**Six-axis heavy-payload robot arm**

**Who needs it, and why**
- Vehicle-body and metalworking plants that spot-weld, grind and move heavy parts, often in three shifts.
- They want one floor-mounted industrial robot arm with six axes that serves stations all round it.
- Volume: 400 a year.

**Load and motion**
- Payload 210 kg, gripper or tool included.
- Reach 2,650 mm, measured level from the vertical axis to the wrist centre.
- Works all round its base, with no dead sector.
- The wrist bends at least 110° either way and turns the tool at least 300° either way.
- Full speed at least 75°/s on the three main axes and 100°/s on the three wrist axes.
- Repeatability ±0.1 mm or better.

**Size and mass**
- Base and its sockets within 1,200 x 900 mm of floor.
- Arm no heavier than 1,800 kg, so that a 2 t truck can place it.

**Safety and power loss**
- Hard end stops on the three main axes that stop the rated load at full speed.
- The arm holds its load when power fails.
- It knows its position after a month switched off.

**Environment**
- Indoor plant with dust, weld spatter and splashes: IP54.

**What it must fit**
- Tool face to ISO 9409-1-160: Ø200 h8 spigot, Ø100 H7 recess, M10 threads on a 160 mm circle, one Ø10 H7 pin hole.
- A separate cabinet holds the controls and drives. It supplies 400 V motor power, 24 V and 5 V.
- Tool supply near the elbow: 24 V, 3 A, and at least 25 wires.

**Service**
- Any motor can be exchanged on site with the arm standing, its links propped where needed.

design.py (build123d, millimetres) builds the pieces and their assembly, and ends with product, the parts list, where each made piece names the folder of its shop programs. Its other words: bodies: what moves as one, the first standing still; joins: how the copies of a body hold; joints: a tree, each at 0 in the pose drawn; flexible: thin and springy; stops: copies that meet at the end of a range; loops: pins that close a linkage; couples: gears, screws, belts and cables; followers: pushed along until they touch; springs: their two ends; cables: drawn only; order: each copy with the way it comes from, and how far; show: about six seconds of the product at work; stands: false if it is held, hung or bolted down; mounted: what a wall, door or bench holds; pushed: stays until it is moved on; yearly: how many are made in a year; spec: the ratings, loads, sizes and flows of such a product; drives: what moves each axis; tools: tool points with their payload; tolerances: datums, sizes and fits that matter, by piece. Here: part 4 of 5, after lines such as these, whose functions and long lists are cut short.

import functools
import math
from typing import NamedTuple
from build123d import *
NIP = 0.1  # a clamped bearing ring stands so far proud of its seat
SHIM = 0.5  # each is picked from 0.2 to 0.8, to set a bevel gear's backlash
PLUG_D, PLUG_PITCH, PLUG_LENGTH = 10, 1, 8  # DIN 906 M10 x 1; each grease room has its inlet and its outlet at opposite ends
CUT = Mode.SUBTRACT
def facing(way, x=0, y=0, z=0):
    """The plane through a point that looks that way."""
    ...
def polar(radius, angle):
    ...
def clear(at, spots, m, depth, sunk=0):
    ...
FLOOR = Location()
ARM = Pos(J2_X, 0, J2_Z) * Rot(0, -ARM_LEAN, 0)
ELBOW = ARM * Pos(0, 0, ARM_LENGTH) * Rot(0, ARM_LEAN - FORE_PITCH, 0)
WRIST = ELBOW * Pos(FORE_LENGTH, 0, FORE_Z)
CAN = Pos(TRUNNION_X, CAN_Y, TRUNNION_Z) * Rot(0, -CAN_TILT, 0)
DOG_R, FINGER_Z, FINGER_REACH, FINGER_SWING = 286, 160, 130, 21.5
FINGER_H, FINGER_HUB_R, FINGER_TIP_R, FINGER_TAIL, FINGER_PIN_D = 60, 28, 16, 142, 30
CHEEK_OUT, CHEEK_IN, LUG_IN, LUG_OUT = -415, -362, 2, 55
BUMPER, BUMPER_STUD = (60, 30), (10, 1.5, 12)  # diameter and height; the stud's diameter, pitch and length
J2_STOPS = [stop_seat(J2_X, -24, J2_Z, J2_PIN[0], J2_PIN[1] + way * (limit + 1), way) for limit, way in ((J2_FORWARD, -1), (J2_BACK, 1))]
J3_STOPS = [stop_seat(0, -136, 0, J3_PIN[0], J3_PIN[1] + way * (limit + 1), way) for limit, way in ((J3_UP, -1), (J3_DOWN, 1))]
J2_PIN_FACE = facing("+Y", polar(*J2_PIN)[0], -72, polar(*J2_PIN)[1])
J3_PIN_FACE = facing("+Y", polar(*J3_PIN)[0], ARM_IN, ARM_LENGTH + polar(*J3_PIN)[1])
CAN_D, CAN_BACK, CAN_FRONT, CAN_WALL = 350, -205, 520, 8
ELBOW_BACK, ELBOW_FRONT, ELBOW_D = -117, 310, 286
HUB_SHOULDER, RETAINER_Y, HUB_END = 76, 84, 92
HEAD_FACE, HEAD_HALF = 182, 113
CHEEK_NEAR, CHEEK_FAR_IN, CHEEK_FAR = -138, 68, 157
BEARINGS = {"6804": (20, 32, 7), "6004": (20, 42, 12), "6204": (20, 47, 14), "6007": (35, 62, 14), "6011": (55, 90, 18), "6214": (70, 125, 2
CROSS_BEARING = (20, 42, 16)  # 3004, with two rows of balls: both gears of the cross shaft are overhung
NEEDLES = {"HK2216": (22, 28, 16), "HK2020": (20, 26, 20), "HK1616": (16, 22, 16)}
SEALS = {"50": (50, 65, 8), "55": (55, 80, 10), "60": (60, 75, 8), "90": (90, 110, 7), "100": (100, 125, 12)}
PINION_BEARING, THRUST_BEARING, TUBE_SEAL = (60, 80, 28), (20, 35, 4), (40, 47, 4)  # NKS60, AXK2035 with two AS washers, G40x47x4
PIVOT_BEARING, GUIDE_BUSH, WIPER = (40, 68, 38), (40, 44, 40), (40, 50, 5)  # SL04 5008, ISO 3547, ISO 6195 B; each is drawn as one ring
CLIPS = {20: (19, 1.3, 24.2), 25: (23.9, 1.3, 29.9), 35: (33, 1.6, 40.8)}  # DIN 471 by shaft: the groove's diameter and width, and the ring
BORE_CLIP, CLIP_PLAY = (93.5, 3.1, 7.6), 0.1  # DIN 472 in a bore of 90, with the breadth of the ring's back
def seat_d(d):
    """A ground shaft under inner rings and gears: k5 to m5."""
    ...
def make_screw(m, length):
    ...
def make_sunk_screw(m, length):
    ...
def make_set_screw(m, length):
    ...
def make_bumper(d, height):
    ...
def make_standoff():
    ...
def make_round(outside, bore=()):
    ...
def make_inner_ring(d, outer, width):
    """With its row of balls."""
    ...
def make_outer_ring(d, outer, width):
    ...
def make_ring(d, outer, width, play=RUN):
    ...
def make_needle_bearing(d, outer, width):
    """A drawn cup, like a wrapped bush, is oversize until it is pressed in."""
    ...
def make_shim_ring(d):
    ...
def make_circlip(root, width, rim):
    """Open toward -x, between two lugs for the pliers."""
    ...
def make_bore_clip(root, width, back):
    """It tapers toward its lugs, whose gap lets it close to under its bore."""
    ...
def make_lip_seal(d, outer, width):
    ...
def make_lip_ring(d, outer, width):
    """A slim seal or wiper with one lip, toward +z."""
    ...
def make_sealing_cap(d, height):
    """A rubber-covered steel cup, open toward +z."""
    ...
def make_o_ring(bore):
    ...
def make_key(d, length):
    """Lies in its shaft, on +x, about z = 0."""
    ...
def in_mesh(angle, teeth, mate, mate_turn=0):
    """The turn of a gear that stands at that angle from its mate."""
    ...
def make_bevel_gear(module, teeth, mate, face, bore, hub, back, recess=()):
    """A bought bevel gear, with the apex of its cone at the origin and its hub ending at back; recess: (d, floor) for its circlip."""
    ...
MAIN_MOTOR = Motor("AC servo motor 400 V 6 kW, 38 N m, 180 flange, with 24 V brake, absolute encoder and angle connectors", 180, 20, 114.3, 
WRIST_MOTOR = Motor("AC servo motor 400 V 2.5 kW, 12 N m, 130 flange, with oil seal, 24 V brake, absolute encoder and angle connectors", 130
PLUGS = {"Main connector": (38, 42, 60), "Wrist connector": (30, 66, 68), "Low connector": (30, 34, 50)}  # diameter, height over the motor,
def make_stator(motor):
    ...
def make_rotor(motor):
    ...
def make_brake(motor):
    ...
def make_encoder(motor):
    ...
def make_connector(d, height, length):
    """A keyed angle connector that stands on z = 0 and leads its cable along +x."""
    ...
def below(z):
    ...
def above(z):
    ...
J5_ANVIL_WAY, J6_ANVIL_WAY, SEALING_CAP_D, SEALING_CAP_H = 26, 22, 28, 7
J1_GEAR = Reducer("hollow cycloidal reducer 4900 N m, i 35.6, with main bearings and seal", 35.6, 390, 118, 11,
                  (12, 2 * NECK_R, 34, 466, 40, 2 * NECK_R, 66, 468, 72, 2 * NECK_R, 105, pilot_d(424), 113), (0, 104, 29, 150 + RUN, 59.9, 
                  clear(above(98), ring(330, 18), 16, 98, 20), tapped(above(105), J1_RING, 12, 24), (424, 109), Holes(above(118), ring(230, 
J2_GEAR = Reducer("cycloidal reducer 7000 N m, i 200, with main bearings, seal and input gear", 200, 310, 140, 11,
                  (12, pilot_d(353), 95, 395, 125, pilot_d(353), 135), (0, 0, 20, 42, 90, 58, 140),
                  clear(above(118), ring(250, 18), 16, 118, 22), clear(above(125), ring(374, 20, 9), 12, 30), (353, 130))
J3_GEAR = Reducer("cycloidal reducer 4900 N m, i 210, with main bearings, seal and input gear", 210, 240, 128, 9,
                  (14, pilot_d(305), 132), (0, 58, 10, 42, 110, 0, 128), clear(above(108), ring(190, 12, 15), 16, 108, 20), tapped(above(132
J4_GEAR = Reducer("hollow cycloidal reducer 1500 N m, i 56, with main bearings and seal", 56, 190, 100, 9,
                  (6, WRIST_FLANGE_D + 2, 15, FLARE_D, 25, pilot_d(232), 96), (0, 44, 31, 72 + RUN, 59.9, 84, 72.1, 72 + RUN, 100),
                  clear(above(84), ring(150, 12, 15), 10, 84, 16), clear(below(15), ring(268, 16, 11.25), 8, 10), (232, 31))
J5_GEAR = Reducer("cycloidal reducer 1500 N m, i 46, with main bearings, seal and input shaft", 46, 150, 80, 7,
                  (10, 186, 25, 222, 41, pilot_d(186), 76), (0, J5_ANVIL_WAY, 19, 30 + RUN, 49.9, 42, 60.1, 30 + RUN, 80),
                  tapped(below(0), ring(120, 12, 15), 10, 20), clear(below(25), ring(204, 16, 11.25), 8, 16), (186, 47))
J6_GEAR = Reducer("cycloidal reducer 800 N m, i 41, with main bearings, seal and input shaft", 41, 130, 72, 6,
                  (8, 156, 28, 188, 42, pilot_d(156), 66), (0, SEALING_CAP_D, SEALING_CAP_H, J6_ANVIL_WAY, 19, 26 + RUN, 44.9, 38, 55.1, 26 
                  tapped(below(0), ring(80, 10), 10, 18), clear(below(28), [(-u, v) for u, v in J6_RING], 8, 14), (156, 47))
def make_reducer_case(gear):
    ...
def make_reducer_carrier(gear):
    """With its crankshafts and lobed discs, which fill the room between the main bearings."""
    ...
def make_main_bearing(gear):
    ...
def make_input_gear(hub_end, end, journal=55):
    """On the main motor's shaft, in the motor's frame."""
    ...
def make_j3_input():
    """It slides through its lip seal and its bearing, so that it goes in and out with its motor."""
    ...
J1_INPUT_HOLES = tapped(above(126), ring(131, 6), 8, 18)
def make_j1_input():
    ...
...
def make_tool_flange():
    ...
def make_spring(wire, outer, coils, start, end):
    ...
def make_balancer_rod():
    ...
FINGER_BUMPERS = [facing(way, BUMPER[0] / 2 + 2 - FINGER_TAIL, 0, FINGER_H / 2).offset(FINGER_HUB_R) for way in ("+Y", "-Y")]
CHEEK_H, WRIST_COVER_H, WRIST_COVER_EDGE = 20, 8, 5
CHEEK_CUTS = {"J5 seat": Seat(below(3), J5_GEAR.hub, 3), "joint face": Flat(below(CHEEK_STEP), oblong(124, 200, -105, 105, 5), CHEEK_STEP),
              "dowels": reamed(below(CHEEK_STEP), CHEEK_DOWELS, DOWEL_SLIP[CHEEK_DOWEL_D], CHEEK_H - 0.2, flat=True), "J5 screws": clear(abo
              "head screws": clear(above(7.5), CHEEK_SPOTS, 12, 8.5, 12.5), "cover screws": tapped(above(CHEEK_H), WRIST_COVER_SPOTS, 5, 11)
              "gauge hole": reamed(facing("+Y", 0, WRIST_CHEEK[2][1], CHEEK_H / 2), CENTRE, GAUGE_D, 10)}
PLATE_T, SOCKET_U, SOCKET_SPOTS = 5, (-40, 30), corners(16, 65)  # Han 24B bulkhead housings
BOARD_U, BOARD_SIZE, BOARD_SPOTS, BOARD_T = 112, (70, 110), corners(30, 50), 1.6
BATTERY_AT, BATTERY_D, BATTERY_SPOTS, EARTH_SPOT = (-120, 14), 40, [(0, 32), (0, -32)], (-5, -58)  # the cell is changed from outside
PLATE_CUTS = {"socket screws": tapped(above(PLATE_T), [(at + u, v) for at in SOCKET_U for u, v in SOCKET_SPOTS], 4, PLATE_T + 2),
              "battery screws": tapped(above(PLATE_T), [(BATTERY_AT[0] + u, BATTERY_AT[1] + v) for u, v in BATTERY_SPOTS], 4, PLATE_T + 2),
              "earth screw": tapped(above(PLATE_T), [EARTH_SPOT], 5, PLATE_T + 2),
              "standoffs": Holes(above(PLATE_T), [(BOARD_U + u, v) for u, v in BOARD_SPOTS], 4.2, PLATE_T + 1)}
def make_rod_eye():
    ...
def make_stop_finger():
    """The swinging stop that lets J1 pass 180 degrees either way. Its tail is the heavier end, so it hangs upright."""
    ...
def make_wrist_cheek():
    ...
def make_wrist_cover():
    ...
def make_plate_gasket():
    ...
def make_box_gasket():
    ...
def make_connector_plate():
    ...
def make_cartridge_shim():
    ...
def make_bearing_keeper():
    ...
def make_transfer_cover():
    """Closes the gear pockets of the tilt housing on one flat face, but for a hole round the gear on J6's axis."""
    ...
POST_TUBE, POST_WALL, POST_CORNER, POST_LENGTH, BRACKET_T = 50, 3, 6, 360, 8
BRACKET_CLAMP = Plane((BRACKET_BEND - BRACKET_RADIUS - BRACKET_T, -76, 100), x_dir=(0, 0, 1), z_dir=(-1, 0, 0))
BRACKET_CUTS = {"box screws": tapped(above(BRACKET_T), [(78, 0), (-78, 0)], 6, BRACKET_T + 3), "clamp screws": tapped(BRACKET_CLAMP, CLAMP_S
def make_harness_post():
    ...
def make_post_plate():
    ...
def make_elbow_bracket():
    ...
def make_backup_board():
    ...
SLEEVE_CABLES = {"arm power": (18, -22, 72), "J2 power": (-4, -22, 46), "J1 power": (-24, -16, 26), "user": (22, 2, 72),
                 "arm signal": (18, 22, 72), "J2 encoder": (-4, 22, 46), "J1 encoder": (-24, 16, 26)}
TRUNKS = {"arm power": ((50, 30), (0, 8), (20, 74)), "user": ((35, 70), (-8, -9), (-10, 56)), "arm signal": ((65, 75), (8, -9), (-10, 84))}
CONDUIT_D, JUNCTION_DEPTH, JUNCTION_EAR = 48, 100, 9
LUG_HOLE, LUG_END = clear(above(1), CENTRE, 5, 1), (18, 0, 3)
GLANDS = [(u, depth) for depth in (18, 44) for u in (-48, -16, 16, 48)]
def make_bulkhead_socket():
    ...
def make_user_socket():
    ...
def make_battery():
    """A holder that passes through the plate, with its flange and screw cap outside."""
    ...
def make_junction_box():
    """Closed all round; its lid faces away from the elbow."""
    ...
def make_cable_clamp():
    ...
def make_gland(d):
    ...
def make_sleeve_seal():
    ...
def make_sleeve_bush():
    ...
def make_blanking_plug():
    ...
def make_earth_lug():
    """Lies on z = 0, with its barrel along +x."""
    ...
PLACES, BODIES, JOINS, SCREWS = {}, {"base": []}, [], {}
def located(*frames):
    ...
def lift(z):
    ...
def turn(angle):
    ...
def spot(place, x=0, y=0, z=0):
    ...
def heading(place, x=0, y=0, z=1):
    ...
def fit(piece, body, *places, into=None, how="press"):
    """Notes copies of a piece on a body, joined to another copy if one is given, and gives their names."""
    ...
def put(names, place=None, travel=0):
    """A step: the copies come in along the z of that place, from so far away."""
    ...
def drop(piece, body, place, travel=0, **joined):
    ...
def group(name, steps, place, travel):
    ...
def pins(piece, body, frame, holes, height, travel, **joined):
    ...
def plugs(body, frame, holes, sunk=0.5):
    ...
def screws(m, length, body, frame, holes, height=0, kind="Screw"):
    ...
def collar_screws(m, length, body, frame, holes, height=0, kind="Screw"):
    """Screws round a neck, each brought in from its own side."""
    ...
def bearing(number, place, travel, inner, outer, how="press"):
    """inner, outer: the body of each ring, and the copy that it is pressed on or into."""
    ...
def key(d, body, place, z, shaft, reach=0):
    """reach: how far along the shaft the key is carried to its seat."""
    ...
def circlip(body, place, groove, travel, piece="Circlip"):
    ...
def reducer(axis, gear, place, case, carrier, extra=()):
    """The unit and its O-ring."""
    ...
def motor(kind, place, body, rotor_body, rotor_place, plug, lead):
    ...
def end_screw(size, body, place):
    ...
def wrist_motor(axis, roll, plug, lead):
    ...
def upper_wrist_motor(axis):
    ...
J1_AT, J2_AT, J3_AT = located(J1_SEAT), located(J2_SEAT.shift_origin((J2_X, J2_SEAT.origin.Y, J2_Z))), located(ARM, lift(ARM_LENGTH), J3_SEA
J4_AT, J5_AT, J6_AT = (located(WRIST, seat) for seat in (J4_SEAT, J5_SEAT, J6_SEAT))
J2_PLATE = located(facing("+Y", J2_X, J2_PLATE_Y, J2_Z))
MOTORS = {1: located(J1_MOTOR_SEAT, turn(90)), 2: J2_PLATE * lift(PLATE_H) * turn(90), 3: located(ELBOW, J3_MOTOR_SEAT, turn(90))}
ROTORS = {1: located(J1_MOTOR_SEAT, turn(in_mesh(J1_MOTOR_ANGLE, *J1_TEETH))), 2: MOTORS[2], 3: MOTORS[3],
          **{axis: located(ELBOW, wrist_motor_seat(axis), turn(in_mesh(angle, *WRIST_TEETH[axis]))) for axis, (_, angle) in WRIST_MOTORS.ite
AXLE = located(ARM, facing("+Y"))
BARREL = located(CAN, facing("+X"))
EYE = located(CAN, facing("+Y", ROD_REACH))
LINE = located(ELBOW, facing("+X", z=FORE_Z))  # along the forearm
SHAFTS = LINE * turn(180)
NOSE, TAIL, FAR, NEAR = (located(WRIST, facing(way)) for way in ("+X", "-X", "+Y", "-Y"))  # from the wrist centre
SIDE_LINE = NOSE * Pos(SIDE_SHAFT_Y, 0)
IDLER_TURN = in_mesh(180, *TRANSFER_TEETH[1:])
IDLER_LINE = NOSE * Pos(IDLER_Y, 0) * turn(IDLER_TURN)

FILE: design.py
J6_INPUT = J6_AT * turn(180 - in_mesh(180, *TRANSFER_TEETH[:2], IDLER_TURN))
MITRE_TEETH, BEVEL_TEETH = 20, (26, 39)
CROSS = FAR * turn(180 / MITRE_TEETH)
BOX = located(BOX_SEAT)
PANEL = BOX * lift(BOX_DEPTH + PLATE_GASKET)
BOARD, BATTERY = located(PANEL, facing("-Z", BOARD_U, 0, PLATE_T - 10)), PANEL * Pos(*BATTERY_AT, PLATE_T)
FINGER = located(Plane((DOG_R - FINGER_H / 2, 0, FINGER_Z), x_dir=(0, 0, 1), z_dir=(1, 0, 0)))
BRACKET = located(ELBOW, BELLY)
JUNCTION, ELBOW_CLAMP = BRACKET * lift(BRACKET_T), located(BRACKET, BRACKET_CLAMP)
CLAMP, POST_FOOT = located(TURNTABLE_CUTS["clamp screws"].at), located(ARM, HARNESS_SEAT)
POST_CLAMP = POST_FOOT * lift(POST_LENGTH + 2 * BRACKET_T)
BASE_EARTH, PLATE_EARTH = BASE_CUTS["earth screw"].places()[0] * turn(90), located(PANEL, facing("-Z", *EARTH_SPOT), turn(-90))
COVER_GROOVE = HEAD_CUTS["O-ring groove"]

ORDER = [
    # Base and J1
    drop("Base", "base", FLOOR),
    drop("Lip seal 100", "base", located(BASE_CUTS["seal seat"].at), 100, into="Base-1"),
    plugs("base", FLOOR, BASE_CUTS["grease inlet"]),
    *group("stop finger", [drop("Stop finger", "stop finger", FINGER), *[drop("Bumper", "stop finger", located(FINGER, seat), 30) for seat in FINGER_BUMPERS]], FLOOR, 260),
    drop("Finger pin", "base", located(facing("+X", z=FINGER_Z)), 170, into="Base-1"),
    *group("J1 reducer", reducer(1, J1_GEAR, J1_AT, "turntable", "base", fit("J1 reducer input", "J1 input", J1_AT)), J1_AT, 100),
    screws(16, 120, "base", J1_AT, J1_GEAR.carrier_holes),
    drop("Centre gear", "J1 input", located(J1_AT, J1_INPUT_HOLES.at), 40),
    screws(8, 25, "J1 input", J1_AT, J1_INPUT_HOLES, 11),
    *group("turntable", [
        drop("Turntable", "turntable", FLOOR),
        drop("Cable sleeve", "turntable", FLOOR, -100),
        drop("Sleeve bush", "turntable", lift(SLEEVE_FOOT), -30, into="Cable sleeve-1"),
        drop("Sleeve seal", "turntable", lift(SLEEVE_TOP), 50, into="Cable sleeve-1"),
        screws(6, 20, "turntable", FLOOR, TURNTABLE_CUTS["sleeve screws"]),
        pins("Stop dog", "turntable", FLOOR, TURNTABLE_CUTS["dog hole"], 0, 70, into="Turntable-1"),
        drop("Lip seal 60", "turntable", located(TURNTABLE_CUTS["pinion seal seat"].at), 240, into="Turntable-1"),
        drop("Pinion bearing", "turntable", located(TURNTABLE_CUTS["pinion bearing seat"].at), 240, into="Turntable-1", how="glue"),
        plugs("turntable", FLOOR, TURNTABLE_CUTS["grease outlet"]),
        *[drop("Bumper", "turntable", located(seat), 30) for seat in J2_STOPS]], FLOOR, 200),
    *[put([name], FLOOR, 84) for name in screws(12, 60, "turntable", FLOOR, TURNTABLE_CUTS["neck screws"])["put"]],
    *group("J1 motor", [motor("Main", MOTORS[1], "turntable", "J1 rotor", ROTORS[1], "Main connector", (0, -1, 0)),
                        drop("J1 pinion", "J1 rotor", ROTORS[1], -90), end_screw(MAIN_MOTOR, "J1 rotor", ROTORS[1])], MOTORS[1], 260),
    screws(12, 40, "turntable", MOTORS[1], MAIN_MOTOR.holes()),
    # Lower arm and J2, with the balancer pinned to the arm on the bench. The can is closed in a press, its piston on a mandrel through the vent;
    # the rod, already tight in its eye, then goes in free of load and is clocked before its piston screw is tightened
    *group("lower arm", [
        drop("Lower arm", "lower arm", ARM),
        *group("balancer", [
            drop("Balancer can", "balancer", CAN),
            *[drop("Pivot bearing", "balancer", located(CAN, floor), 50, into="Balancer can-1") for floor in PIVOT_FLOORS.values()],
            drop("Piston", "balancer rod", BARREL, 750),
            *[drop(name, "balancer", BARREL * lift(spring[3]), 760) for name, spring in SPRINGS.items()],
            *group("can cover", [
                drop("Rod guide", "balancer", BARREL),
                *[drop("Guide bush", "balancer", BARREL * lift(z), travel, into="Rod guide-1") for z, travel in ((GUIDE_BACK, -50), (GUIDE_FRONT - GUIDE_BUSH[2], 50))],
                drop("Can cover", "balancer", BARREL, 90, into="Rod guide-1"),
                drop("Rod wiper", "balancer", BARREL * lift(COVER_FRONT - WIPER[2]), 20, into="Can cover-1")], BARREL, 520),
            screws(10, 30, "balancer", BARREL, CAN_COVER_CUTS["screws"], kind="Red screw"),
            *group("rod", [drop("Rod eye", "balancer rod", EYE), drop("Pivot bearing", "balancer rod", located(EYE, EYE_CUTS["bearing seat"].at), 60, into="Rod eye-1"),
                           plugs("balancer rod", EYE, EYE_CUTS["grease hole"]), drop("Balancer rod", "balancer rod", BARREL, -50)], BARREL, 720),
            screws(20, 50, "balancer rod", BARREL, ROD_CUTS["piston end"], 20)], BARREL, -200),
        drop("Rod pin", "lower arm", located(ARM, ROD_PIN_SEAT), 280),
        pins("Set screw M10x25", "lower arm", ARM, ARM_CUTS["rod pin screw"], -18, 50),
        drop("J2 stop pin", "lower arm", located(ARM, J2_PIN_FACE), 100, into="Lower arm-1"),
        drop("J3 stop pin", "lower arm", located(ARM, J3_PIN_FACE), 80, into="Lower arm-1"),
        plugs("lower arm", ARM, ARM_CUTS["J3 grease outlet"], 5),
        put(fit("Blanking plug", "lower arm", *[located(ARM, seat) for seat in CORE_HOLES], into="Lower arm-1", how="snap"), AXLE, 40)], FLOOR, 600),
    *group("J2 reducer", reducer(2, J2_GEAR, J2_AT, "turntable", "lower arm"), J2_AT, 220),
    screws(16, 140, "lower arm", located(ARM, J2_SEAT), J2_GEAR.carrier_holes),
    drop("Motor plate", "turntable", J2_PLATE, 100),
    screws(12, 80, "turntable", J2_PLATE, MOTOR_PLATE_CUTS["screws"]),
    plugs("turntable", J2_PLATE, MOTOR_PLATE_CUTS["grease holes"]),
    drop("Lip seal 55", "turntable", located(J2_PLATE, MOTOR_PLATE_CUTS["seal seat"].at, below(SEALS["55"][2])), -50, into="Motor plate-1"),  # its lip toward the grease
    *group("J2 motor", [motor("Main", MOTORS[2], "turntable", "J2 rotor", ROTORS[2], "Main connector", (0, 1, 0)),
                        drop("J2 reducer input", "J2 rotor", ROTORS[2], -90), end_screw(MAIN_MOTOR, "J2 rotor", ROTORS[2])], MOTORS[2], 180),
    screws(12, 40, "turntable", MOTORS[2], MAIN_MOTOR.holes()),
    drop("Stub axle", "lower arm", AXLE, -130, into="Lower arm-1"),
    bearing("6214", AXLE * lift(CHEEK_IN - 34), -60, ("lower arm", "Stub axle-1"), ("turntable", "Turntable-1"), "glue"),
    drop("Axle cap", "turntable", located(TURNTABLE_CUTS["cap seat"].at), 30, into="Turntable-1", how="glue"),
    # Four screws in the jack holes set the balancer's length until its trunnion pins are in; plugs then take their place
    *[step for seat in map(located, TRUNNION_SEATS) for step in (
        drop("Trunnion pin", "turntable", seat, 110), screws(8, 20, "turntable", seat, TRUNNION_CUTS["screws"]), plugs("turntable", seat, TRUNNION_CUTS["grease way"]),
        drop("Trunnion cap", "turntable", seat * lift(TRUNNION_HEAD), 30, into="Turntable-1", how="glue"))],
    plugs("balancer", CAN, CAN_CUTS["jack holes"], 1.6),
    drop("Vent plug", "balancer", BARREL * lift(CAN_BACK), -30, into="Balancer can-1"),
    # Elbow and J3
    drop("J3 O-ring", "lower arm", located(ARM, J3_GROOVE.at, lift(-J3_GROOVE.depth / 2)), 70),
    *group("elbow", [
        drop("Elbow housing", "upper arm", ELBOW),
        drop("Lip seal 55", "upper arm", located(ELBOW, ELBOW_CUTS["seal seat"].at), 130, into="Elbow housing-1"),
        bearing("6011", located(ELBOW, ELBOW_CUTS["input bearing seat"].at), 110, ("J3 rotor", None), ("upper arm", "Elbow housing-1")),
        drop("Circlip 90", "upper arm", located(ELBOW, J3_CLIP_SEAT, lift(CLIP_PLAY / 2)), 100),
        *group("J3 reducer", reducer(3, J3_GEAR, J3_AT, "lower arm", "upper arm"), J3_AT, 120),
        screws(16, 130, "upper arm", located(ELBOW, J3_SEAT), J3_GEAR.carrier_holes),
        *[drop("Bumper", "upper arm", located(ELBOW, seat), 20) for seat in J3_STOPS],
        *[plugs("upper arm", ELBOW, ELBOW_CUTS[name]) for name in ("grease inlet", "grease outlet", "J3 grease inlet", "spare ports")],
        pins("Dowel 8x20", "upper arm", ELBOW, ELBOW_CUTS["cover dowels"], -10, 30, into="Elbow housing-1")], J3_AT, -120),
    screws(10, 30, "lower arm", ARM, ARM_CUTS["J3 screws"]),
    # The J3 motor goes in with its gear on it, and is changed the same way, with the elbow on the arm
    *group("J3 motor", [motor("Main", MOTORS[3], "upper arm", "J3 rotor", ROTORS[3], "Main connector", (0, 1, 0)),
                        drop("J3 reducer input", "J3 rotor", ROTORS[3], -90), end_screw(MAIN_MOTOR, "J3 rotor", ROTORS[3])], MOTORS[3], 380),
    screws(12, 40, "upper arm", MOTORS[3], MAIN_MOTOR.holes()),
    drop("Forearm", "upper arm", LINE, 40),
    *collar_screws(10, 35, "upper arm", ELBOW, ELBOW_CUTS["forearm screws"], FOREARM_FLANGE - ELBOW_FRONT),
    *[plugs("upper arm", LINE, FOREARM_CUTS[name]) for name in ("grease inlet", "grease outlet")],
    drop("Lip seal 60", "upper arm", located(ELBOW, ELBOW_CUTS["shaft seal seat"].at), 260, into="Elbow housing-1"),
    *group("J4 shaft", [drop("J4 shaft", "J4 shaft", SHAFTS), drop("Tube seal", "J4 shaft", SHAFTS * lift(J4_END - TUBE_SEAL[2]), 20, into="J4 shaft-1")], LINE, 800),
    drop("Lip seal 60", "upper arm", located(LINE, FOREARM_CUTS["shaft seal seat"].at), 150, into="Forearm-1"),
    bearing("6011", LINE * lift(FRONT_BEARING_X), 140, ("J4 shaft", "J4 shaft-1"), ("upper arm", "Forearm-1")),
    key(55, "J4 shaft", SHAFTS, J4_SHAFT.keys[1], "J4 shaft-1", 80),
    bearing("6011", LINE * lift(REAR_BEARING_X), -260, ("J4 shaft", "J4 shaft-1"), ("upper arm", "Elbow housing-1")),
    key(55, "J4 shaft", SHAFTS, J4_SHAFT.keys[0], "J4 shaft-1", -240),
    drop("J4 gear", "J4 shaft", SHAFTS, -260, into="J4 shaft-1"),
    # Each inner shaft is backed up at its free front end while its bearing and wheel go on
    *group("J5 shaft", [drop("J5 shaft", "J5 shaft", SHAFTS), drop("Needle bearing HK2216", "J5 shaft", SHAFTS * lift(TUBE_NEEDLES_X), 30, into="J5 shaft-1")], SHAFTS, 860),
    bearing("6007", LINE * lift(J4_WHEEL.start), -220, ("J5 shaft", "J5 shaft-1"), ("J4 shaft", "J4 gear-1")),
    key(35, "J5 shaft", SHAFTS, J5_SHAFT.keys[0], "J5 shaft-1", -200),
    drop("J5 gear", "J5 shaft", SHAFTS, -200, into="J5 shaft-1"),
    key(35, "J5 shaft", SHAFTS, J5_SHAFT.keys[1], "J5 shaft-1"),
    drop("J6 shaft", "J6 shaft", SHAFTS, -1100),
    bearing("6004", LINE * lift(J5_WHEEL.start), -180, ("J6 shaft", "J6 shaft-1"), ("J5 shaft", "J5 gear-1")),
    key(20, "J6 shaft", SHAFTS, J6_SHAFT.keys[0], "J6 shaft-1", -160),
    drop("J6 gear", "J6 shaft", SHAFTS, -160, into="J6 shaft-1"),
    circlip("J6 shaft", SHAFTS, J6_SHAFT.grooves[0], -20),
    # The wrist is built on a bench, and goes on and off as a unit by the ring of screws at its flange
    *group("wrist", [
        drop("Wrist body", "wrist", WRIST),
        plugs("wrist", WRIST, WRIST_CUTS["grease holes"]),
        {"group": "tilt housing", "steps": [drop("Tilt housing", "tilt head", WRIST),
                                            bearing("6916", FAR * lift(HUB_SHOULDER), -240, ("wrist", "Wrist body-1"), ("tilt head", "Tilt housing-1")),
                                            drop("Lip seal 90", "tilt head", FAR * lift(CHEEK_FAR_IN), -240, into="Tilt housing-1")]},
        {"put": ["@tilt housing"], "path": [heading(FAR, z=HUB_END - CHEEK_FAR_IN + 2), heading(NOSE, z=280)]},
        *group("cross shaft", [
            drop("Cross shaft", "cross shaft", CROSS),
            bearing("3004", FAR * lift(MITRE_BACK), -50, ("cross shaft", "Cross shaft-1"), ("wrist", "Wrist body-1")),
            drop("Cross spacer", "wrist", FAR, 60),
            bearing("3004", FAR * lift(CROSS_COLLAR[1]), 50, ("cross shaft", "Cross shaft-1"), ("wrist", "Wrist body-1")),
            *[key(20, "cross shaft", CROSS, z, "Cross shaft-1") for z in CROSS_SHAFT.keys],
            drop("Bearing retainer", "wrist", FAR, 50),
            drop("Mitre gear", "cross shaft", CROSS * lift(SIDE_SHAFT_Y) * Rot(180, 0, 0), -40, into="Cross shaft-1"),
            circlip("cross shaft", CROSS, CROSS_SHAFT.grooves[1], 20)], FAR, 150),
        screws(4, 10, "wrist", FAR, RETAINER_CUTS["screws"]),
        drop("Mitre gear", "cross shaft", CROSS, -180, into="Cross shaft-1"),
        circlip("cross shaft", CROSS, MITRE_CLIP, -160),
        drop("Cartridge shim", "wrist", NOSE * lift(CARTRIDGE_COLLAR), -40),
        *group("cartridge", [
            drop("J5 wrist shaft", "J5 shaft", SHAFTS),
            drop("Needle bearing HK2020", "J5 shaft", SHAFTS * lift(J5_END - NEEDLE_SEAT), 30, into="J5 wrist shaft-1"),
            *group("J6 wrist shaft", [drop("J6 wrist shaft", "J6 shaft", SHAFTS),
                                      bearing("6804", SHAFTS * lift(J6_SHOULDER), 170, ("J6 shaft", "J6 wrist shaft-1"), ("J5 shaft", "J5 wrist shaft-1"))], SHAFTS, -270),
            bearing("6007", NOSE * lift(CARTRIDGE_SEAT), 130, ("J5 shaft", "J5 wrist shaft-1"), ("wrist", "Bearing cartridge-1")),
            drop("Pinion spacer", "wrist", NOSE * lift(CARTRIDGE_NOSE - 36), 120),
            bearing("6007", NOSE * lift(CARTRIDGE_NOSE - 14), 90, ("J5 shaft", "J5 wrist shaft-1"), ("wrist", "Bearing cartridge-1")),
            drop("Bearing cartridge", "wrist", NOSE, -220),
            key(35, "J5 shaft", SHAFTS, J5_WRIST_SHAFT.keys[0], "J5 wrist shaft-1"),
            drop("Nose cap", "wrist", NOSE, 80),
            screws(4, 12, "wrist", NOSE, NOSE_CAP_CUTS["screws"]),
            drop("Cartridge O-ring", "wrist", NOSE * lift(CARTRIDGE_GROOVE[1] + CARTRIDGE_GROOVE[2] / 2), 330),
            drop("Lip seal 50", "wrist", TAIL * lift(-CARTRIDGE_SEAL), 230, into="Bearing cartridge-1"),
            drop("Bevel pinion", "J5 shaft", TAIL, -80, into="J5 wrist shaft-1"),
            circlip("J5 shaft", SHAFTS, J5_WRIST_SHAFT.grooves[0], 50, "Circlip 35"),
            drop("Thrust bearing", "J6 shaft", TAIL * lift(MITRE_BACK), -40),
            key(20, "J6 shaft", SHAFTS, J6_WRIST_SHAFT.keys[0], "J6 wrist shaft-1"),
            drop("Mitre gear", "J6 shaft", TAIL, -40, into="J6 wrist shaft-1"),
            circlip("J6 shaft", SHAFTS, J6_WRIST_SHAFT.grooves[0], 20)], TAIL, 360),
        screws(6, 16, "wrist", NOSE, CARTRIDGE_CUTS["screws"]),
        *group("J5 reducer", [*reducer(5, J5_GEAR, J5_AT, "wrist", "tilt head", fit("J5 reducer input", "J5 input", J5_AT)),
                              drop("Shim ring 25", "J5 input", J5_AT * lift(WHEEL_SHOULDER), 40), key(25, "J5 input", J5_AT, WHEEL_KEY, "J5 reducer input-1"),
                              drop("Bevel wheel", "J5 input", NEAR, -40, into="J5 reducer input-1"),
                              circlip("J5 input", J5_AT, WHEEL_CLIP, 20, "Circlip 25")], NEAR, 120),
        screws(8, 30, "wrist", J5_AT, J5_GEAR.case_holes),
        {"put": fit("Mitre gear", "side shaft", SIDE_LINE, into="Side shaft-1"), "path": [heading(WRIST, -3, 5.5, 0), heading(FAR, z=80)]},
        *group("side shaft", [
            drop("Side shaft", "side shaft", SIDE_LINE),
            drop("Bearing keeper", "tilt head", SIDE_LINE * lift(KEEPER_X), -160),
            drop("Shim ring 37", "tilt head", SIDE_LINE * lift(KEEPER_X - SHIM), -150),
            bearing("6204", SIDE_LINE * lift(SIDE_BEARING_X), -150, ("side shaft", "Side shaft-1"), ("tilt head", "Tilt housing-1")),
            drop("Shim ring 37", "tilt head", SIDE_LINE * lift(SIDE_BEARING_X - SHIM), -140),
            drop("Side spacer", "side shaft", SIDE_LINE, -140),
            bearing("6004", SIDE_LINE * lift(MITRE_BACK), -50, ("side shaft", "Side shaft-1"), ("tilt head", "Tilt housing-1")),
            key(20, "side shaft", SIDE_LINE, MITRE_KEY, "Side shaft-1")], NOSE, 180),
        screws(5, 12, "tilt head", WRIST, HEAD_CUTS["keeper screws"], NIP + KEEPER_T),
        {"put": circlip("side shaft", SIDE_LINE, MITRE_CLIP, 0)["put"], "path": [heading(TAIL, z=6), heading(FAR, z=80)]},
        drop("Idler pin", "tilt head", IDLER_LINE, 40, into="Tilt housing-1"),
        *group("idler", [drop("Idler gear", "idler", IDLER_LINE), drop("Needle bearing HK1616", "idler", IDLER_LINE * lift((GEAR_FLOOR + HEAD_FACE - IDLER_NEEDLES) / 2), 30, into="Idler gear-1")], NOSE, 40),
        pins("Dowel 8x24", "tilt head", WRIST, HEAD_CUTS["J6 dowels"], -10, 30, into="Tilt housing-1"),
        drop("Transfer cover", "tilt head", NOSE * lift(HEAD_FACE), 30),
        screws(6, 16, "tilt head", WRIST, HEAD_CUTS["ear screws"], TRANSFER_T),
        *[plugs("tilt head", WRIST, HEAD_CUTS[name]) for name in ("grease inlet", "mitre grease inlet", "mitre grease outlet")],
        pins("Dowel 16x40", "tilt head", WRIST, HEAD_CUTS["cheek dowels"], -22, 40, into="Tilt housing-1"),
        drop("Wrist cheek", "tilt head", NEAR * lift(-CHEEK_NEAR), 30),
        screws(10, 20, "tilt head", NEAR * lift(-CHEEK_NEAR), CHEEK_CUTS["J5 screws"]),
        screws(12, 30, "tilt head", NEAR * lift(-CHEEK_NEAR), CHEEK_CUTS["head screws"]),
        drop("Cover O-ring", "tilt head", located(WRIST, COVER_GROOVE.at, lift(-COVER_GROOVE.depth / 2)), 20),
        *[step for seat in (NEAR * lift(CHEEK_H - CHEEK_NEAR), FAR * lift(CHEEK_FAR)) for step in (
            drop("Wrist cover", "tilt head", seat, 20), put(fit("Cover screw", "tilt head", *[seat * Pos(u, v, WRIST_COVER_H) for u, v in WRIST_COVER_SPOTS]), seat, 30))],
        *group("output", [
            drop("Output housing", "tilt head", NOSE),
            *group("J6 reducer", reducer(6, J6_GEAR, J6_AT, "tilt head", "flange", fit("J6 reducer input", "J6 input", J6_INPUT)), NOSE, 140),
            drop("Output gear", "J6 input", J6_INPUT, 40, into="J6 reducer input-1"),
            drop("Sealing cap", "flange", J6_AT, -30, into="J6 reducer carrier-1"),
            plugs("tilt head", NOSE, OUTPUT_CUTS["grease outlet"])], NOSE, 40),
        screws(8, 70, "tilt head", J6_AT, J6_GEAR.case_holes),
        drop("Tool flange", "flange", NOSE, 40),
        screws(10, 25, "flange", NOSE, FLANGE_CUTS["screws"]),
        *group("J4 reducer", reducer(4, J4_GEAR, J4_AT, "upper arm", "wrist", fit("J4 reducer input", "J4 shaft", J4_AT)), TAIL, 60),
        screws(10, 100, "wrist", J4_AT, J4_GEAR.carrier_holes)], NOSE, 270),
    *collar_screws(8, 25, "upper arm", J4_AT, J4_GEAR.case_holes, kind="Red screw"),
    # Cover and motors behind the elbow
    drop("Gear cover", "upper arm", ELBOW) | {"from": heading(LINE, z=-1), "travel": 60},
    screws(8, 20, "upper arm", ELBOW, GEAR_COVER_CUTS["screws"]),
    *group("J6 motor", [
        wrist_motor(6, -90, "Wrist connector", (0, -0.7, 1)),
        *group("J6 pinion", [drop("J6 pinion", "J6 rotor", ROTORS[6]),
                             bearing("6011", ROTORS[6] * lift(-119), 130, ("J6 rotor", "J6 pinion-1"), ("upper arm", "Gear cover-1"))], ROTORS[6], -60),
        end_screw(WRIST_MOTOR, "J6 rotor", ROTORS[6])], ROTORS[6], 180),
    screws(8, 25, "upper arm", ELBOW, GEAR_COVER_CUTS["J6 motor screws"], WRIST_MOTOR.flange),
    screws(8, 160, "upper arm", ELBOW, GEAR_COVER_CUTS["long screws, rear"], WRIST_MOTOR.flange),
    *upper_wrist_motor(4),
    *upper_wrist_motor(5),
    # Harness fittings and the connector box
    drop("Elbow bracket", "upper arm", BRACKET, 60),
    put(fit("Bracket screw", "upper arm", *[JUNCTION * Pos(u, v) for u, v in BRACKET_SPOTS]), BRACKET, 40),
    drop("Junction box", "upper arm", JUNCTION, 60),
    *collar_screws(6, 16, "upper arm", BRACKET, BRACKET_CUTS["box screws"], JUNCTION_EAR),

    drop("User socket", "upper arm", located(ELBOW, USER_PANEL), 40),
    screws(4, 12, "upper arm", ELBOW, ELBOW_CUTS["user socket screws"], 4),
    *group("harness post", [drop("Harness post", "lower arm", POST_FOOT * lift(BRACKET_T)),
                            *[drop("Post plate", "lower arm", place, travel, into="Harness post-1", how="weld") for place, travel in ((POST_FOOT, -20), (POST_CLAMP * lift(-BRACKET_T), 20))]], POST_FOOT, 40),
    screws(10, 25, "lower arm", ARM, ARM_CUTS["harness post"], BRACKET_T),
    *[step for body, seat in (("turntable", CLAMP), ("lower arm", POST_CLAMP), ("upper arm", ELBOW_CLAMP)) for step in (
        drop("Cable clamp", body, seat, 20), screws(8, 70, body, seat, clear(above(CLAMP_H), CLAMP_SPOTS, 8, CLAMP_H)))],
    *[pins(f"Gland M{m}", "base", FLOOR, BASE_CUTS[f"glands {d}"], 0, 30) for d, m in GLAND_THREADS.items()],
    drop("Earth lug", "base", BASE_EARTH, 30),
    screws(5, 8, "base", BASE_EARTH, LUG_HOLE),
    drop("Box gasket", "base", BOX * lift(-(BOX_GASKET + BOX_SHEET) / 2), 30),
    drop("Connector box", "base", BOX, 40),
    screws(8, 120, "base", BOX, BOX_CUTS["screws"]),
    drop("Plate gasket", "base", PANEL * lift(-(PLATE_GASKET + PLATE_SHEET) / 2), 30),
    *group("connector plate", [
        drop("Connector plate", "base", PANEL),
        put(fit("Standoff", "base", *[BOARD * Pos(u, v, -10) for u, v in BOARD_SPOTS], into="Connector plate-1"), PANEL, 20),
        drop("Backup board", "base", BOARD, 20),
        screws(3, 6, "base", BOARD, clear(above(BOARD_T), BOARD_SPOTS, 3, BOARD_T)),
        drop("Battery", "base", BATTERY, 70),
        screws(4, 8, "base", BATTERY, clear(above(4), BATTERY_SPOTS, 4, 4)),
        drop("Earth lug", "base", PLATE_EARTH, 20),
        screws(5, 6, "base", PLATE_EARTH, LUG_HOLE),
        *[drop(name, "base", PANEL * Pos(u, 0, PLATE_T), 40) for name, u in zip(("Power socket", "Signal socket"), SOCKET_U)],
        screws(4, 8, "base", PANEL, PLATE_CUTS["socket screws"], 4)], PANEL, 60),
    screws(5, 16, "base", BOX, BOX_CUTS["plate screws"], PLATE_GASKET + PLATE_T),
]
PLACES["J2 reducer carrier"], PLACES["J3 reducer carrier"] = [located(ARM, J2_SEAT)], [located(ELBOW, J3_SEAT)]  # each turned with its own link


def copies(name, piece):
    return [place * piece for place in PLACES[name]]


if __name__ == "__main__":
    assembly = Compound(children=[
        *copies("Base", make_base()),  # Base
        *copies("Lip seal 100", make_lip_seal(*SEALS["100"])),  # Lip seal 100
        *copies("Stop finger", make_stop_finger()),  # Stop finger
        *copies("Finger pin", make_finger_pin()),  # Finger pin
        *copies("J1 reducer input", make_j1_input()),  # J1 reducer input
        *copies("J1 reducer case", make_reducer_case(J1_GEAR)),  # J1 reducer case
        *copies("J1 main bearing", make_main_bearing(J1_GEAR)),  # J1 main bearing
        *copies("J1 reducer carrier", make_reducer_carrier(J1_GEAR)),  # J1 reducer carrier
        *copies("J1 O-ring", make_o_ring(J1_GEAR.ring_bore())),  # J1 O-ring
        *copies("Screw M16x120", make_screw(16, 120)),  # Screw M16x120
        *copies("Centre gear", make_centre_gear()),  # Centre gear
        *copies("Screw M8x25", make_screw(8, 25)),  # Screw M8x25
        *copies("Turntable", make_turntable()),  # Turntable
        *copies("Cable sleeve", make_cable_sleeve()),  # Cable sleeve
        *copies("Screw M6x20", make_screw(6, 20)),  # Screw M6x20
        *copies("Stop dog", make_stop_dog()),  # Stop dog
        *copies("Lip seal 60", make_lip_seal(*SEALS["60"])),  # Lip seal 60
        *copies("Pinion bearing", make_ring(*PINION_BEARING)),  # Pinion bearing
        *copies("Grease plug", make_set_screw(PLUG_D, PLUG_LENGTH)),  # Grease plug
        *copies("Bumper", make_bumper(*BUMPER)),  # Bumper
        *copies("Screw M12x60", make_screw(12, 60)),  # Screw M12x60
        *copies("Main motor stator", make_stator(MAIN_MOTOR)),  # Main motor stator
        *copies("Main motor brake", make_brake(MAIN_MOTOR)),  # Main motor brake
        *copies("Main motor encoder", make_encoder(MAIN_MOTOR)),  # Main motor encoder
        *copies("Main motor rotor", make_rotor(MAIN_MOTOR)),  # Main motor rotor
        *copies("Main connector", make_connector(*PLUGS["Main connector"])),  # Main connector
        *copies("J1 pinion", make_j1_pinion()),  # J1 pinion
        *copies("Screw M8x40", make_screw(8, 40)),  # Screw M8x40
        *copies("Screw M12x40", make_screw(12, 40)),  # Screw M12x40
        *copies("Lower arm", make_lower_arm()),  # Lower arm
        *copies("Rod eye", make_rod_eye()),  # Rod eye
        *copies("Rod pin", make_rod_pin()),  # Rod pin
        *copies("Set screw M10x25", make_set_screw(10, 25)),  # Set screw M10x25
        *copies("J2 stop pin", make_j2_stop_pin()),  # J2 stop pin
        *copies("J3 stop pin", make_j3_stop_pin()),  # J3 stop pin
        *copies("Blanking plug", make_blanking_plug()),  # Blanking plug
        *copies("J2 reducer case", make_reducer_case(J2_GEAR)),  # J2 reducer case
        *copies("J2 main bearing", make_main_bearing(J2_GEAR)),  # J2 main bearing
        *copies("J2 reducer carrier", make_reducer_carrier(J2_GEAR)),  # J2 reducer carrier
        *copies("J2 O-ring", make_o_ring(J2_GEAR.ring_bore())),  # J2 O-ring
        *copies("Screw M16x140", make_screw(16, 140)),  # Screw M16x140
        *copies("Motor plate", make_motor_plate()),  # Motor plate
        *copies("Screw M12x80", make_screw(12, 80)),  # Screw M12x80
        *copies("Lip seal 55", make_lip_seal(*SEALS["55"])),  # Lip seal 55
        *copies("J2 reducer input", make_input_gear(86, 150)),  # J2 reducer input
        *copies("Stub axle", make_stub_axle()),  # Stub axle
        *copies("Bearing 6214 inner", make_inner_ring(*BEARINGS["6214"])),  # Bearing 6214 inner
        *copies("Bearing 6214 outer", make_outer_ring(*BEARINGS["6214"])),  # Bearing 6214 outer
        *copies("Axle cap", make_axle_cap()),  # Axle cap
        *copies("Balancer can", make_balancer_can()),  # Balancer can
        *copies("Pivot bearing", make_ring(*PIVOT_BEARING, play=0.03)),  # Pivot bearing
        *copies("Balancer rod", make_balancer_rod()),  # Balancer rod
        *copies("Piston", make_piston()),  # Piston
        *copies("Screw M20x50", make_screw(20, 50)),  # Screw M20x50
        *copies("Outer spring", make_spring(*SPRINGS["Outer spring"])),  # Outer spring
        *copies("Inner spring", make_spring(*SPRINGS["Inner spring"])),  # Inner spring
        *copies("Can cover", make_can_cover()),  # Can cover
        *copies("Rod guide", make_rod_guide()),  # Rod guide
        *copies("Guide bush", make_needle_bearing(*GUIDE_BUSH)),  # Guide bush
        *copies("Rod wiper", make_lip_ring(*WIPER)),  # Rod wiper
        *copies("Screw M10x30", make_screw(10, 30)),  # Screw M10x30
        *copies("Vent plug", make_round((-3, 104, 0, CAN_VENT, 10), (-3, 0, 1, 80, 10))),  # Vent plug
        *copies("Trunnion pin", make_trunnion_pin()),  # Trunnion pin
        *copies("Screw M8x20", make_screw(8, 20)),  # Screw M8x20
        *copies("Trunnion cap", make_trunnion_cap()),  # Trunnion cap
        *copies("Elbow housing", make_elbow_housing()),  # Elbow housing
        *copies("J3 reducer case", make_reducer_case(J3_GEAR)),  # J3 reducer case
        *copies("J3 main bearing", make_main_bearing(J3_GEAR)),  # J3 main bearing
        *copies("J3 reducer carrier", make_reducer_carrier(J3_GEAR)),  # J3 reducer carrier
        *copies("J3 O-ring", make_o_ring(J3_GROOVE.bore)),  # J3 O-ring
        *copies("Screw M16x130", make_screw(16, 130)),  # Screw M16x130
        *copies("Dowel 8x20", make_round((0, 8, 20))),  # Dowel 8x20
        *copies("J3 reducer input", make_j3_input()),  # J3 reducer input
        *copies("Forearm", make_forearm()),  # Forearm
        *copies("Screw M10x35", make_screw(10, 35)),  # Screw M10x35
        *copies("Red screw M8x25", make_screw(8, 25)),  # Red screw M8x25
        *copies("Red screw M10x30", make_screw(10, 30)),  # Red screw M10x30
        *copies("J4 shaft", make_j4_shaft()),  # J4 shaft
        *copies("Bearing 6011 inner", make_inner_ring(*BEARINGS["6011"])),  # Bearing 6011 inner
        *copies("Bearing 6011 outer", make_outer_ring(*BEARINGS["6011"])),  # Bearing 6011 outer
        *copies("Key 10x6", make_key(35, KEY_LENGTH[35])),  # Key 10x6
        *copies("Tube seal", make_lip_ring(*TUBE_SEAL)),  # Tube seal
        *copies("J4 gear", make_j4_gear()),  # J4 gear
        *copies("Wrist body", make_wrist_body()),  # Wrist body
        *copies("Tilt housing", make_tilt_housing()),  # Tilt housing
        *copies("Bearing 6916 inner", make_inner_ring(*BEARINGS["6916"])),  # Bearing 6916 inner
        *copies("Bearing 6916 outer", make_outer_ring(*BEARINGS["6916"])),  # Bearing 6916 outer
        *copies("Lip seal 90", make_lip_seal(*SEALS["90"])),  # Lip seal 90
        *copies("Cross shaft", make_cross_shaft()),  # Cross shaft
        *copies("Bearing 3004 inner", make_inner_ring(*CROSS_BEARING)),  # Bearing 3004 inner
        *copies("Bearing 3004 outer", make_outer_ring(*CROSS_BEARING)),  # Bearing 3004 outer
        *copies("Bearing 6004 inner", make_inner_ring(*BEARINGS["6004"])),  # Bearing 6004 inner
        *copies("Bearing 6004 outer", make_outer_ring(*BEARINGS["6004"])),  # Bearing 6004 outer
        *copies("Cross spacer", make_cross_spacer()),  # Cross spacer
        *copies("Key 6x6", make_key(20, KEY_LENGTH[20])),  # Key 6x6
        *copies("Key 8x7", make_key(25, KEY_LENGTH[25])),  # Key 8x7
        *copies("Bearing retainer", make_bearing_retainer()),  # Bearing retainer
        *copies("Mitre gear", make_bevel_gear(2.5, MITRE_TEETH, MITRE_TEETH, 10, 20, 34, MITRE_BACK)),  # Mitre gear
        *copies("Screw M4x10", make_screw(4, 10)),  # Screw M4x10
        *copies("J5 shaft", make_j5_shaft()),  # J5 shaft
        *copies("Needle bearing HK2216", make_needle_bearing(*NEEDLES["HK2216"])),  # Needle bearing HK2216
        *copies("Needle bearing HK2020", make_needle_bearing(*NEEDLES["HK2020"])),  # Needle bearing HK2020
        *copies("Bearing 6007 inner", make_inner_ring(*BEARINGS["6007"])),  # Bearing 6007 inner
        *copies("Bearing 6007 outer", make_outer_ring(*BEARINGS["6007"])),  # Bearing 6007 outer
        *copies("Pinion spacer", make_pinion_spacer()),  # Pinion spacer
        *copies("Bearing cartridge", make_bearing_cartridge()),  # Bearing cartridge
        *copies("Cartridge shim", make_cartridge_shim()),  # Cartridge shim
        *copies("Cartridge O-ring", make_o_ring(CARTRIDGE_GROOVE[0])),  # Cartridge O-ring
        *copies("Nose cap", make_nose_cap()),  # Nose cap
        *copies("Lip seal 50", make_lip_seal(*SEALS["50"])),  # Lip seal 50
        *copies("J5 wrist shaft", make_j5_wrist_shaft()),  # J5 wrist shaft
        *copies("J6 wrist shaft", make_j6_wrist_shaft()),  # J6 wrist shaft
        *copies("Bearing 6804 inner", make_inner_ring(*BEARINGS["6804"])),  # Bearing 6804 inner
        *copies("Bearing 6804 outer", make_outer_ring(*BEARINGS["6804"])),  # Bearing 6804 outer
        *copies("Bevel pinion", make_bevel_gear(3, *BEVEL_TEETH, 18, 35, 52, -CARTRIDGE_NOSE, PINION_RECESS)),  # Bevel pinion
        *copies("J6 shaft", make_j6_shaft()),  # J6 shaft
        *copies("Thrust bearing", make_ring(*THRUST_BEARING)),  # Thrust bearing
        *copies("Circlip", make_circlip(*CLIPS[20])),  # Circlip
        *copies("Circlip 25", make_circlip(*CLIPS[25])),  # Circlip 25
        *copies("Circlip 35", make_circlip(*CLIPS[35])),  # Circlip 35
        *copies("Circlip 90", make_bore_clip(*BORE_CLIP)),  # Circlip 90
        *copies("Shim ring 25", make_shim_ring(25)),  # Shim ring 25
        *copies("J5 reducer input", make_input_shaft((20, 30, 50, 40, 60, 30, WHEEL_SHOULDER, seat_d(25), 112), WHEEL_KEY, KEY_LENGTH[25], CUT, [WHEEL_CLIP])),  # J5 reducer input
        *copies("J5 reducer case", make_reducer_case(J5_GEAR)),  # J5 reducer case
        *copies("J5 main bearing", make_main_bearing(J5_GEAR)),  # J5 main bearing
        *copies("J5 reducer carrier", make_reducer_carrier(J5_GEAR)),  # J5 reducer carrier
        *copies("J5 O-ring", make_o_ring(J5_GEAR.ring_bore())),  # J5 O-ring
        *copies("Bevel wheel", make_bevel_gear(3, *BEVEL_TEETH[::-1], 18, 25, 60, WHEEL_BACK)),  # Bevel wheel
        *copies("Screw M8x30", make_screw(8, 30)),  # Screw M8x30
        *copies("Side shaft", make_side_shaft()),  # Side shaft
        *copies("Side spacer", make_side_spacer()),  # Side spacer
        *copies("Bearing 6204 inner", make_inner_ring(*BEARINGS["6204"])),  # Bearing 6204 inner
        *copies("Bearing 6204 outer", make_outer_ring(*BEARINGS["6204"])),  # Bearing 6204 outer
        *copies("Bearing keeper", make_bearing_keeper()),  # Bearing keeper
        *copies("Shim ring 37", make_shim_ring(37)),  # Shim ring 37
        *copies("Screw M5x12", make_screw(5, 12)),  # Screw M5x12
        *copies("Dowel 8x24", make_round((0, 8, 24))),  # Dowel 8x24
        *copies("Transfer cover", make_transfer_cover()),  # Transfer cover
        *copies("Dowel 16x40", make_round((0, CHEEK_DOWEL_D, 40))),  # Dowel 16x40
        *copies("Wrist cheek", make_wrist_cheek()),  # Wrist cheek
        *copies("Screw M10x20", make_screw(10, 20)),  # Screw M10x20
        *copies("Screw M12x30", make_screw(12, 30)),  # Screw M12x30
        *copies("Cover O-ring", make_o_ring(COVER_GROOVE.bore)),  # Cover O-ring
        *copies("Wrist cover", make_wrist_cover()),  # Wrist cover
        *copies("Cover screw", make_sunk_screw(5, 16)),  # Cover screw
        *copies("Output housing", make_output_housing()),  # Output housing
        *copies("J6 reducer input", make_input_shaft((20, 26, 45, 36, 55, 26, OUTPUT_HUB, seat_d(20), OUTPUT_BACK), (OUTPUT_HUB + OUTPUT_BACK) / 2, KEY_LENGTH[20])),  # J6 reducer input
        *copies("J6 reducer case", make_reducer_case(J6_GEAR)),  # J6 reducer case
        *copies("J6 main bearing", make_main_bearing(J6_GEAR)),  # J6 main bearing
        *copies("J6 reducer carrier", make_reducer_carrier(J6_GEAR)),  # J6 reducer carrier
        *copies("J6 O-ring", make_o_ring(J6_GEAR.ring_bore())),  # J6 O-ring
        *copies("Output gear", make_output_gear()),  # Output gear
        *copies("Sealing cap", make_sealing_cap(SEALING_CAP_D, SEALING_CAP_H)),  # Sealing cap
        *copies("Idler pin", make_idler_pin()),  # Idler pin
        *copies("Idler gear", make_idler_gear()),  # Idler gear
        *copies("Needle bearing HK1616", make_needle_bearing(*NEEDLES["HK1616"])),  # Needle bearing HK1616
        *copies("Screw M8x70", make_screw(8, 70)),  # Screw M8x70
        *copies("Tool flange", make_tool_flange()),  # Tool flange
        *copies("Screw M10x25", make_screw(10, 25)),  # Screw M10x25
        *copies("J4 reducer input", make_j4_input()),  # J4 reducer input
        *copies("J4 reducer case", make_reducer_case(J4_GEAR)),  # J4 reducer case
        *copies("J4 main bearing", make_main_bearing(J4_GEAR)),  # J4 main bearing
        *copies("J4 reducer carrier", make_reducer_carrier(J4_GEAR)),  # J4 reducer carrier
        *copies("J4 O-ring", make_o_ring(J4_GEAR.ring_bore())),  # J4 O-ring
        *copies("Screw M10x100", make_screw(10, 100)),  # Screw M10x100
        *copies("J5 gear", make_j5_gear()),  # J5 gear
        *copies("J6 gear", make_j6_gear()),  # J6 gear
        *copies("Gear cover", make_gear_cover()),  # Gear cover
        *copies("Wrist motor stator", make_stator(WRIST_MOTOR)),  # Wrist motor stator
        *copies("Wrist motor brake", make_brake(WRIST_MOTOR)),  # Wrist motor brake
        *copies("Wrist motor encoder", make_encoder(WRIST_MOTOR)),  # Wrist motor encoder
        *copies("Wrist motor rotor", make_rotor(WRIST_MOTOR)),  # Wrist motor rotor
        *copies("Wrist connector", make_connector(*PLUGS["Wrist connector"])),  # Wrist connector
        *copies("J6 pinion", make_j6_pinion()),  # J6 pinion
        *copies("Screw M8x160", make_screw(8, 160)),  # Screw M8x160
        *copies("Low connector", make_connector(*PLUGS["Low connector"])),  # Low connector
        *copies("J4 pinion", make_j4_pinion()),  # J4 pinion
        *copies("J5 pinion", make_j5_pinion()),  # J5 pinion
        *copies("Junction box", make_junction_box()),  # Junction box
        *copies("Screw M6x16", make_screw(6, 16)),  # Screw M6x16
        *copies("User socket", make_user_socket()),  # User socket
        *copies("Screw M4x12", make_screw(4, 12)),  # Screw M4x12
        *copies("Cable clamp", make_cable_clamp()),  # Cable clamp
        *copies("Post plate", make_post_plate()),  # Post plate
        *copies("Elbow bracket", make_elbow_bracket()),  # Elbow bracket
        *copies("Bracket screw", make_sunk_screw(8, 20)),  # Bracket screw
        *copies("Sleeve seal", make_sleeve_seal()),  # Sleeve seal
        *copies("Sleeve bush", make_sleeve_bush()),  # Sleeve bush
        *copies("Gland M16", make_gland(7)),  # Gland M16
        *copies("Gland M25", make_gland(14)),  # Gland M25
        *copies("Gland M32", make_gland(22)),  # Gland M32
        *copies("Harness post", make_harness_post()),  # Harness post
        *copies("Earth lug", make_earth_lug()),  # Earth lug
        *copies("Screw M5x8", make_screw(5, 8)),  # Screw M5x8
        *copies("Box gasket", make_box_gasket()),  # Box gasket
        *copies("Connector box", make_connector_box()),  # Connector box
        *copies("Screw M8x120", make_screw(8, 120)),  # Screw M8x120
        *copies("Plate gasket", make_plate_gasket()),  # Plate gasket
        *copies("Connector plate", make_connector_plate()),  # Connector plate
        *copies("Standoff", make_standoff()),  # Standoff
        *copies("Backup board", make_backup_board()),  # Backup board
        *copies("Screw M3x6", make_screw(3, 6)),  # Screw M3x6
        *copies("Battery", make_battery()),  # Battery
        *copies("Screw M4x8", make_screw(4, 8)),  # Screw M4x8
        *copies("Screw M5x6", make_screw(5, 6)),  # Screw M5x6
        *copies("Power socket", make_bulkhead_socket()),  # Power socket
        *copies("Signal socket", make_bulkhead_socket()),  # Signal socket
        *copies("Screw M5x16", make_screw(5, 16)),  # Screw M5x16
    ])


# ---------------------------------------------------------------- Harness
BEND = 3.4  # radius of a cable's bends, in diameters
LAY = 150  # the trunks are laid up by so many degrees along the conduit, so that they share its bends
CONTACTS = PLATE_T - 22  # the sockets' backs


def course(radius, points):
    """Straight runs between (body, point), with a bend at each corner, as (body, point, direction)."""
    spots = [Vector(*point) for _, point in points]
    runs = [(b - a).normalized() for a, b in zip(spots, spots[1:])]
    through = [(points[0][0], spots[0], runs[0])]
    for (body, _), corner, a, b in zip(points[1:], spots[1:], runs, runs[1:]):
        leg = radius * math.tan(math.radians(a.get_angle(b)) / 2)
        crown = [(body, corner + (b - a).normalized() * (math.hypot(leg, radius) - radius), (a + b).normalized())] if leg > 1.5 * radius else []
        through += [(body, corner - a * leg, a), *crown, (body, corner + b * leg, b)] if leg > 1 else [(body, corner, b)]
    return through + [(points[-1][0], spots[-1], runs[-1])]


def laid(d, finish, through):
    return {"d": d, "finish": finish, "through": [[body, [round(v, 1) for v in point], [round(v, 3) for v in way]] for body, point, way in through]}


def cable(d, finish, *points):
    return laid(d, finish, course(BEND * d, points))


def on(body, frame, *points):
    return [(body, spot(frame, *point)) for point in points]


def into_plug(body, piece, index, lead):
    _, height, length = PLUGS[piece]
    return on(body, PLACES[piece][index], (length + lead, 0, height), (length, 0, height))


def through_base(name, high):
    """From its gland, round a slack loop under the ribs and up the sleeve: J1's half turn twists 1.2 m of cable."""
    (x, y, low), (u, v) = SLEEVE_CABLES[name], WALL_CABLES[name][1]
    return [*on("base", located(BOX_WALL_FACE), (u, v, GLAND_NOSE), (u, v, -45)),
            *on("base", FLOOR, (-240, -u, low), (-90, -240 - y, low), (190 + y, -240 - y, low), (190 + y, y, low), (x, y, low), (x, y, 180)),
            *on("turntable", FLOOR, (x, y, DOME_Z), (x, y, high))]


def from_gland(index, lead):
    u, depth = GLANDS[index]
    return on("upper arm", JUNCTION, (u, -62, depth), (u, -62 - lead, depth))


def service_loop(name, d, angle, reach, aside=0, plug=None):
    """A cable's jacket and screen end in its gland. Its sleeved cores go on to the socket or the board in a loop, which lets the plate be drawn 150 back."""
    u, v = WALL_CABLES[name][1]
    start = Vector(spot(located(BOX_WALL_FACE), u, v + aside, GLAND_NOSE))
    end = Vector(spot(PANEL, u, v + aside, CONTACTS) if plug is None else spot(BOARD, *BOARD_PLUGS[plug], BOARD_T))
    far, leg = (start + end) / 2 + Vector(heading(PANEL, *polar(reach, angle), 0)), Vector(heading(PANEL, z=1.8 * BEND * d))
    return cable(d, "black plastic", *[("base", point) for point in (start, start + leg, far - leg, far + leg, end - leg, end)])


def battery_lead(finish, pole):
    (u, v), (x, y) = BATTERY_AT, BOARD_PLUGS[4]
    return cable(1.6, finish, *on("base", PANEL, (u - 2 * pole, v + BATTERY_D / 2, -6), (u - 2 * pole, 60 + 2 * pole, -6), (50, 60 + 2 * pole, -6)),
                 *on("base", BOARD, (x - 40, y - 2 * pole, 20 + pole), (x + 1.25 * pole, y, 20 + pole), (x + 1.25 * pole, y, BOARD_T)))


# One corrugated conduit holds the three trunks: from the upright in a loop past J2 to the post, and in a second one past J3 to the elbow, clear of both motors
CONDUIT = course(150, [*on("turntable", CLAMP * lift(CLAMP_H / 2), (0, -15, 0), (0, 15, 0), (0, 110, 0)),
                       *on("lower arm", POST_CLAMP * lift(CLAMP_H / 2), (-160, 600, 900), (0, 115, 0), (0, 15, 0), (0, -15, 0), (0, -115, 0), (475, -495, 500)),
                       *on("upper arm", ELBOW_CLAMP * lift(CLAMP_H / 2), (0, -265, 0), (0, -15, 0), (0, 15, 0))])


def trunk(name, start):
    d, (riser, (u, v), gland) = WALL_CABLES[name][0], TRUNKS[name]
    aside, inside = Vector(heading(ELBOW_CLAMP, u, 0, v)), []
    runs = list(zip(CONDUIT[::-1], [CONDUIT[-1], *CONDUIT[::-1]]))
    twist = LAY / sum((a[1] - b[1]).length for a, b in runs)
    for (body, point, way), (_, before, last) in runs:
        aside -= (way + last) * (aside.dot(way) / (1 + way.dot(last)))
        aside = aside.rotate(Axis((0, 0, 0), way), twist * (point - before).length)
        inside.insert(0, (body, point + aside, way))
    (_, first, way_in), (_, end, way_out) = inside[0], inside[-1]
    mouth, lead = on("upper arm", JUNCTION, (-86, *gland), (-108, *gland))
    through_arch = [*on("turntable", Pos(*start[-1][1]), (14, 78, 66), (14, 74, 190)), ("turntable", (*riser, 780))]
    below_j2 = course(BEND * d, [*start, *through_arch, ("turntable", first - way_in * 52), ("turntable", first)])
    at_elbow = course(BEND * d, [("upper arm", end), ("upper arm", end + way_out * (end.Y - mouth[1][1])), lead, mouth])
    return laid(d, "black rubber", below_j2[:-1] + inside + at_elbow[1:])


BOARD_PLUGS = [(-22, 0), (22, 28), (22, 0), (22, -28), (-5, -42)]  # cabinet, J1 encoder, J2 encoder, arm, battery
# Rails, all from the cabinet through the two sockets; its two-channel stop circuit cuts the drives and the brake supply:
#   motor power: 400 V three-phase from six servo drives; J1 to J3 15 A rated, 45 A peak (4 mm2); J4 to J6 6 A rated, 18 A peak (1.5 mm2)
#   brakes: 24 V from the drives' brake outputs, 1.3 A for a main and 0.8 A for a wrist motor, as a pair in each power cable
#   encoders and thermistors: 5 V, 0.9 A in all, and a data pair to each drive; the backup board feeds them 3.6 V from the battery when the cabinet is off
#   earth: from the power socket to its own screw on the plate and on the base, and as a core of each power cable to the motors and the links they sit on
#   user: 24 V, 3 A, and the tool's signals, on 32 cores of their own from the signal socket to the user socket; they pass the junction box uncut
#   J1 and J2 have their own power and encoder cables; J3 to J6 hang on the junction box, which the power and signal trunks feed
CABLES = [
    cable(4, "green plastic", *on("base", PANEL, (-30, -22, CONTACTS), (-30, -22, -40)), *on("base", PLATE_EARTH, (52, 0, 40), (52, 0, LUG_END[2]), LUG_END)),
